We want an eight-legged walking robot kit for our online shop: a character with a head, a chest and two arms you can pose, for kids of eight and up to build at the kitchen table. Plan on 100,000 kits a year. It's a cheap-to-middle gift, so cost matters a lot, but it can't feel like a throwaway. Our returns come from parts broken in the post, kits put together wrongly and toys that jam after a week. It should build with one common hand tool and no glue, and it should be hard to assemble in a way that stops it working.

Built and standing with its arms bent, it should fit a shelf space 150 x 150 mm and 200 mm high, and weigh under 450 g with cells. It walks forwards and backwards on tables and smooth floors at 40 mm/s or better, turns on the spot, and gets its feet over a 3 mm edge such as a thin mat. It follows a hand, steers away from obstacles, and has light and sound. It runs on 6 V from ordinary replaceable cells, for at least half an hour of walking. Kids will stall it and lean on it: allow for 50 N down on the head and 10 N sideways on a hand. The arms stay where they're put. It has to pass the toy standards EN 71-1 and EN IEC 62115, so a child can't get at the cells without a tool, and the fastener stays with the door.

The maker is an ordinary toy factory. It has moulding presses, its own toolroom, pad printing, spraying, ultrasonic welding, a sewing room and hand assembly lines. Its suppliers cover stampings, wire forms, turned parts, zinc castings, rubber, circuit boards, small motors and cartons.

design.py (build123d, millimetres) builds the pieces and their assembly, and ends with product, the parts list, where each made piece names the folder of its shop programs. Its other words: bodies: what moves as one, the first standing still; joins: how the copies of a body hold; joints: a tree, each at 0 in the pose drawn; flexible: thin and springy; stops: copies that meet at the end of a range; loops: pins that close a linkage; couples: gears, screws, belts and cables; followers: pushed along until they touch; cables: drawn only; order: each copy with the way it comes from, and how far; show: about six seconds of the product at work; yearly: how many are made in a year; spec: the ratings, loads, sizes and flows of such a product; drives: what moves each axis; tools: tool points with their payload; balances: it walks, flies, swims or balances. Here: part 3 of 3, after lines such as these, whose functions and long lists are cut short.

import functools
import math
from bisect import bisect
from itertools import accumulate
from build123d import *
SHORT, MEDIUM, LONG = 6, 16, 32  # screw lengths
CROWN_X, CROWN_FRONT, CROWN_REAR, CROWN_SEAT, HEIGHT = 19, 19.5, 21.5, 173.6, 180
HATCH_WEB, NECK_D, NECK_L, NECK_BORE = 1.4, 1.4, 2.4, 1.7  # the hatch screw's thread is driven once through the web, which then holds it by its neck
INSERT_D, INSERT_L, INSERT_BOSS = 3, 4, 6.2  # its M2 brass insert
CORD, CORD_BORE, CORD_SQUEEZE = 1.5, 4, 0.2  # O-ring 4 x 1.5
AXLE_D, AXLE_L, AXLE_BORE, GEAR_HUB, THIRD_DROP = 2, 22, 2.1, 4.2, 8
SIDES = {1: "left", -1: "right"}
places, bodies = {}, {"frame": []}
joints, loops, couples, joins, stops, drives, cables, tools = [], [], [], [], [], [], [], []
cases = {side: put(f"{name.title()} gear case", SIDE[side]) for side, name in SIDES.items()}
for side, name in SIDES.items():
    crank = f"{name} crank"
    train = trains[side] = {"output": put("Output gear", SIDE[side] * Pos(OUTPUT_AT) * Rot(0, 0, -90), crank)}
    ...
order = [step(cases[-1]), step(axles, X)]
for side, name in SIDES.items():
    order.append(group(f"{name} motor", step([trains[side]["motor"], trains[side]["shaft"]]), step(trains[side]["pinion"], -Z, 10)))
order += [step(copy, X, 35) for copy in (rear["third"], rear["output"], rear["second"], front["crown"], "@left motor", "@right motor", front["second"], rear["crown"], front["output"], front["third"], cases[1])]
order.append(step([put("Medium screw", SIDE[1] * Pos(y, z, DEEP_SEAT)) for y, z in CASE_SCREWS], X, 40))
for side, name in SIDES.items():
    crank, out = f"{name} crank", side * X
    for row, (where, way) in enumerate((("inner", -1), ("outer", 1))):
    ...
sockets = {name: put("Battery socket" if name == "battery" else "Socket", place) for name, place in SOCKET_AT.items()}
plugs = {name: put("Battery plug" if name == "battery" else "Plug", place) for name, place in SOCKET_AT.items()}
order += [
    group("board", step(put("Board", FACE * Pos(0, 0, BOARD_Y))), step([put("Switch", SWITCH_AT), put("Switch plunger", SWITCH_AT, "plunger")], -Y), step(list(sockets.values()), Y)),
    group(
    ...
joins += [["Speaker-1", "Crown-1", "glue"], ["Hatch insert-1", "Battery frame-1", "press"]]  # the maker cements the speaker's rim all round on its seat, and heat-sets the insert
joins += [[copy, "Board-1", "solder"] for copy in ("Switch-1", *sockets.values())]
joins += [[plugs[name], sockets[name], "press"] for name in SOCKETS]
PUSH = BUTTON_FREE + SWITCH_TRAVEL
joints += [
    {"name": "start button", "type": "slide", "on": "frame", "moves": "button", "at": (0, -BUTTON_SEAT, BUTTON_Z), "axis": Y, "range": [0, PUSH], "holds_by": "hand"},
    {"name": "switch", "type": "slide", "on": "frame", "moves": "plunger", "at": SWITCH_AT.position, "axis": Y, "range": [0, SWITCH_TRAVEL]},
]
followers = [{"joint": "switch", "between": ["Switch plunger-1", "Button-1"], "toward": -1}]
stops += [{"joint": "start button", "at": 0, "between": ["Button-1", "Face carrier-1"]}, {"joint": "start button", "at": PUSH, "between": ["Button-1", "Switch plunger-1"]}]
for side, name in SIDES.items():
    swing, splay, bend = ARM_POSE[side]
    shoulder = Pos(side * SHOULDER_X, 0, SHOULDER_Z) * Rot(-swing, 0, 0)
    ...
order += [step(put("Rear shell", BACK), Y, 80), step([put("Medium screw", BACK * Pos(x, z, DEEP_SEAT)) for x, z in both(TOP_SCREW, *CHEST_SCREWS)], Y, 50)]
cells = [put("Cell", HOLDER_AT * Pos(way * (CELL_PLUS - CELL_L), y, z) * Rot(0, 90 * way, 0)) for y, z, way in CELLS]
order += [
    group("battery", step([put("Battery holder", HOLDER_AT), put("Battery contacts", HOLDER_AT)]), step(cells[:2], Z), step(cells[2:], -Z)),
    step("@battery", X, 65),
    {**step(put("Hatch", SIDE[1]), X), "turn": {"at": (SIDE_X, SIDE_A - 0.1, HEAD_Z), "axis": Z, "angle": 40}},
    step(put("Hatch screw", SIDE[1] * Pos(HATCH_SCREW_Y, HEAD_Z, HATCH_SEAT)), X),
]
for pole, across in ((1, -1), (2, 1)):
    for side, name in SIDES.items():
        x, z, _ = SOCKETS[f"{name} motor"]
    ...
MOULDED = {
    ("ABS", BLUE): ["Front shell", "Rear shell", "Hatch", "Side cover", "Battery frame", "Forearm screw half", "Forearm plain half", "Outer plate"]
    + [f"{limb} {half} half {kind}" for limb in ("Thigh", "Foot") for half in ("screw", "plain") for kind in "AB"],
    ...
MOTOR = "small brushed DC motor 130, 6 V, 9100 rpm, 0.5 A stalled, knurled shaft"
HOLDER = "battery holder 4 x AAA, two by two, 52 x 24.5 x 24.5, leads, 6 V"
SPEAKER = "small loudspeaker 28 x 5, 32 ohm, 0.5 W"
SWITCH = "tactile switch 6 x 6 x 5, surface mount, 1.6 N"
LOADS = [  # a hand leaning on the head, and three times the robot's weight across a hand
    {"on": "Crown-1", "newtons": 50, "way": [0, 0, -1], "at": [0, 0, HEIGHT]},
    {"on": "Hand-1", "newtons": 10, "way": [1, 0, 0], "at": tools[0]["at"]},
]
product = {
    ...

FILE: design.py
    "pieces": {
        **{name: {"folder": name.lower().replace(" ", "_"), "material": material, "finish": finish} for (material, finish), names in MOULDED.items() for name in names},
        "Board": {"folder": "board", "material": "FR4", "finish": "black"},
        "Short screw": {"bought": f"TAPPING 2x{SHORT}"},
        "Medium screw": {"bought": f"TAPPING 2x{MEDIUM}"},
        "Long screw": {"bought": f"TAPPING 2x{LONG}"},
        "Washer screw": {"bought": "washer-head tapping screw PWA 2 x 6", "material": "steel", "finish": "blackened steel", "grams": 0.35, "threads": [{"male": True, "d": 2, "pitch": -0.9, "from": [0, 0, 0], "to": [0, 0, -SHORT]}]},
        "Hatch screw": {"bought": "captive pan-head screw M2 x 6, necked", "material": "steel", "finish": "zinc steel", "grams": 0.22, "threads": [{"male": True, "d": 2, "pitch": 0.4, "from": [0, 0, -NECK_L], "to": [0, 0, -SHORT]}]},
        "Hatch insert": {"bought": f"INSERT M2x{INSERT_L}"},
        "Axle": {"bought": f"ISO2338 {AXLE_D}x{AXLE_L}"},
        "Friction ring": {"bought": f"ORING {CORD_BORE}x{CORD}"},
        "Motor": {"bought": MOTOR, "material": "steel", "finish": "zinc steel", "grams": 16.6},
        "Motor shaft": {"bought": MOTOR, "material": "steel", "finish": "steel", "grams": 0.27},
        "Battery holder": {"bought": HOLDER, "material": "PP", "finish": "black plastic", "grams": 7},
        "Battery contacts": {"bought": HOLDER, "material": "spring steel, nickel plated", "finish": "nickel", "grams": 1.4, "flexible": True},
        "Cell": {"bought": "CELL AAA", "grams": 11.5},
        "Speaker": {"bought": SPEAKER, "material": "zinc steel", "finish": "zinc steel", "grams": 5.3},
        "Speaker cone": {"bought": SPEAKER, "material": "polyester film", "finish": "black", "grams": 0.16, "flexible": True},
        "Switch": {"bought": SWITCH, "material": "PA6", "finish": "black plastic", "grams": 0.25},
        "Switch plunger": {"bought": SWITCH, "material": "acetal (POM)", "finish": "grey plastic", "grams": 0.03},
        "Socket": {"bought": "board socket JST B2B-PH-K, 2 poles, 2 A", "material": "PA6 with tinned brass pins", "finish": "white plastic", "grams": 0.15},
        "Plug": {"bought": "crimped cable plug JST PHR-2, 2 poles, 2 A", "material": "PA6 with tinned bronze contacts", "finish": "white plastic", "grams": 0.1},
        "Battery socket": {"bought": "board socket JST B3B-PH-K, 3 poles, 2 A", "material": "PA6 with tinned brass pins", "finish": "white plastic", "grams": 0.2},
        "Battery plug": {"bought": "crimped cable plug JST PHR-3, 3 poles, 2 A", "material": "PA6 with tinned bronze contacts", "finish": "white plastic", "grams": 0.13},
    },
    "bodies": bodies,
    "joins": joins,
    "joints": joints,
    "stops": stops,
    "loops": loops,
    "couples": couples,
    "followers": followers,
    "drives": drives,
    "tools": tools,
    "balances": True,
    "cables": cables,
    "order": order,
    "show": [
        {"move": {"start button": PUSH}, "seconds": 0.2},
        {"move": {"start button": 0}, "light": True, "seconds": 0.2},
        {"move": {"left crank": 720, "right crank": 720}, "seconds": 1.8, "steady": True},
        {"move": {"left crank": 1080, "right crank": 360}, "seconds": 0.9, "steady": True},
        {"move": {"left shoulder swing": 45, "left shoulder splay": 22, "left elbow": -15, "left wrist": 90, "right shoulder swing": 110, "right shoulder splay": 5, "right elbow": -45, "right wrist": -90}, "seconds": 1.4},
        {"move": {f"{name} {joint}": 0 for name in SIDES.values() for joint in ("shoulder swing", "shoulder splay", "elbow", "wrist")}, "seconds": 1.4},
    ],
    "spec": {"size": [135, 130, HEIGHT], "grams": 370, "volts": 6, "loads": LOADS},
}
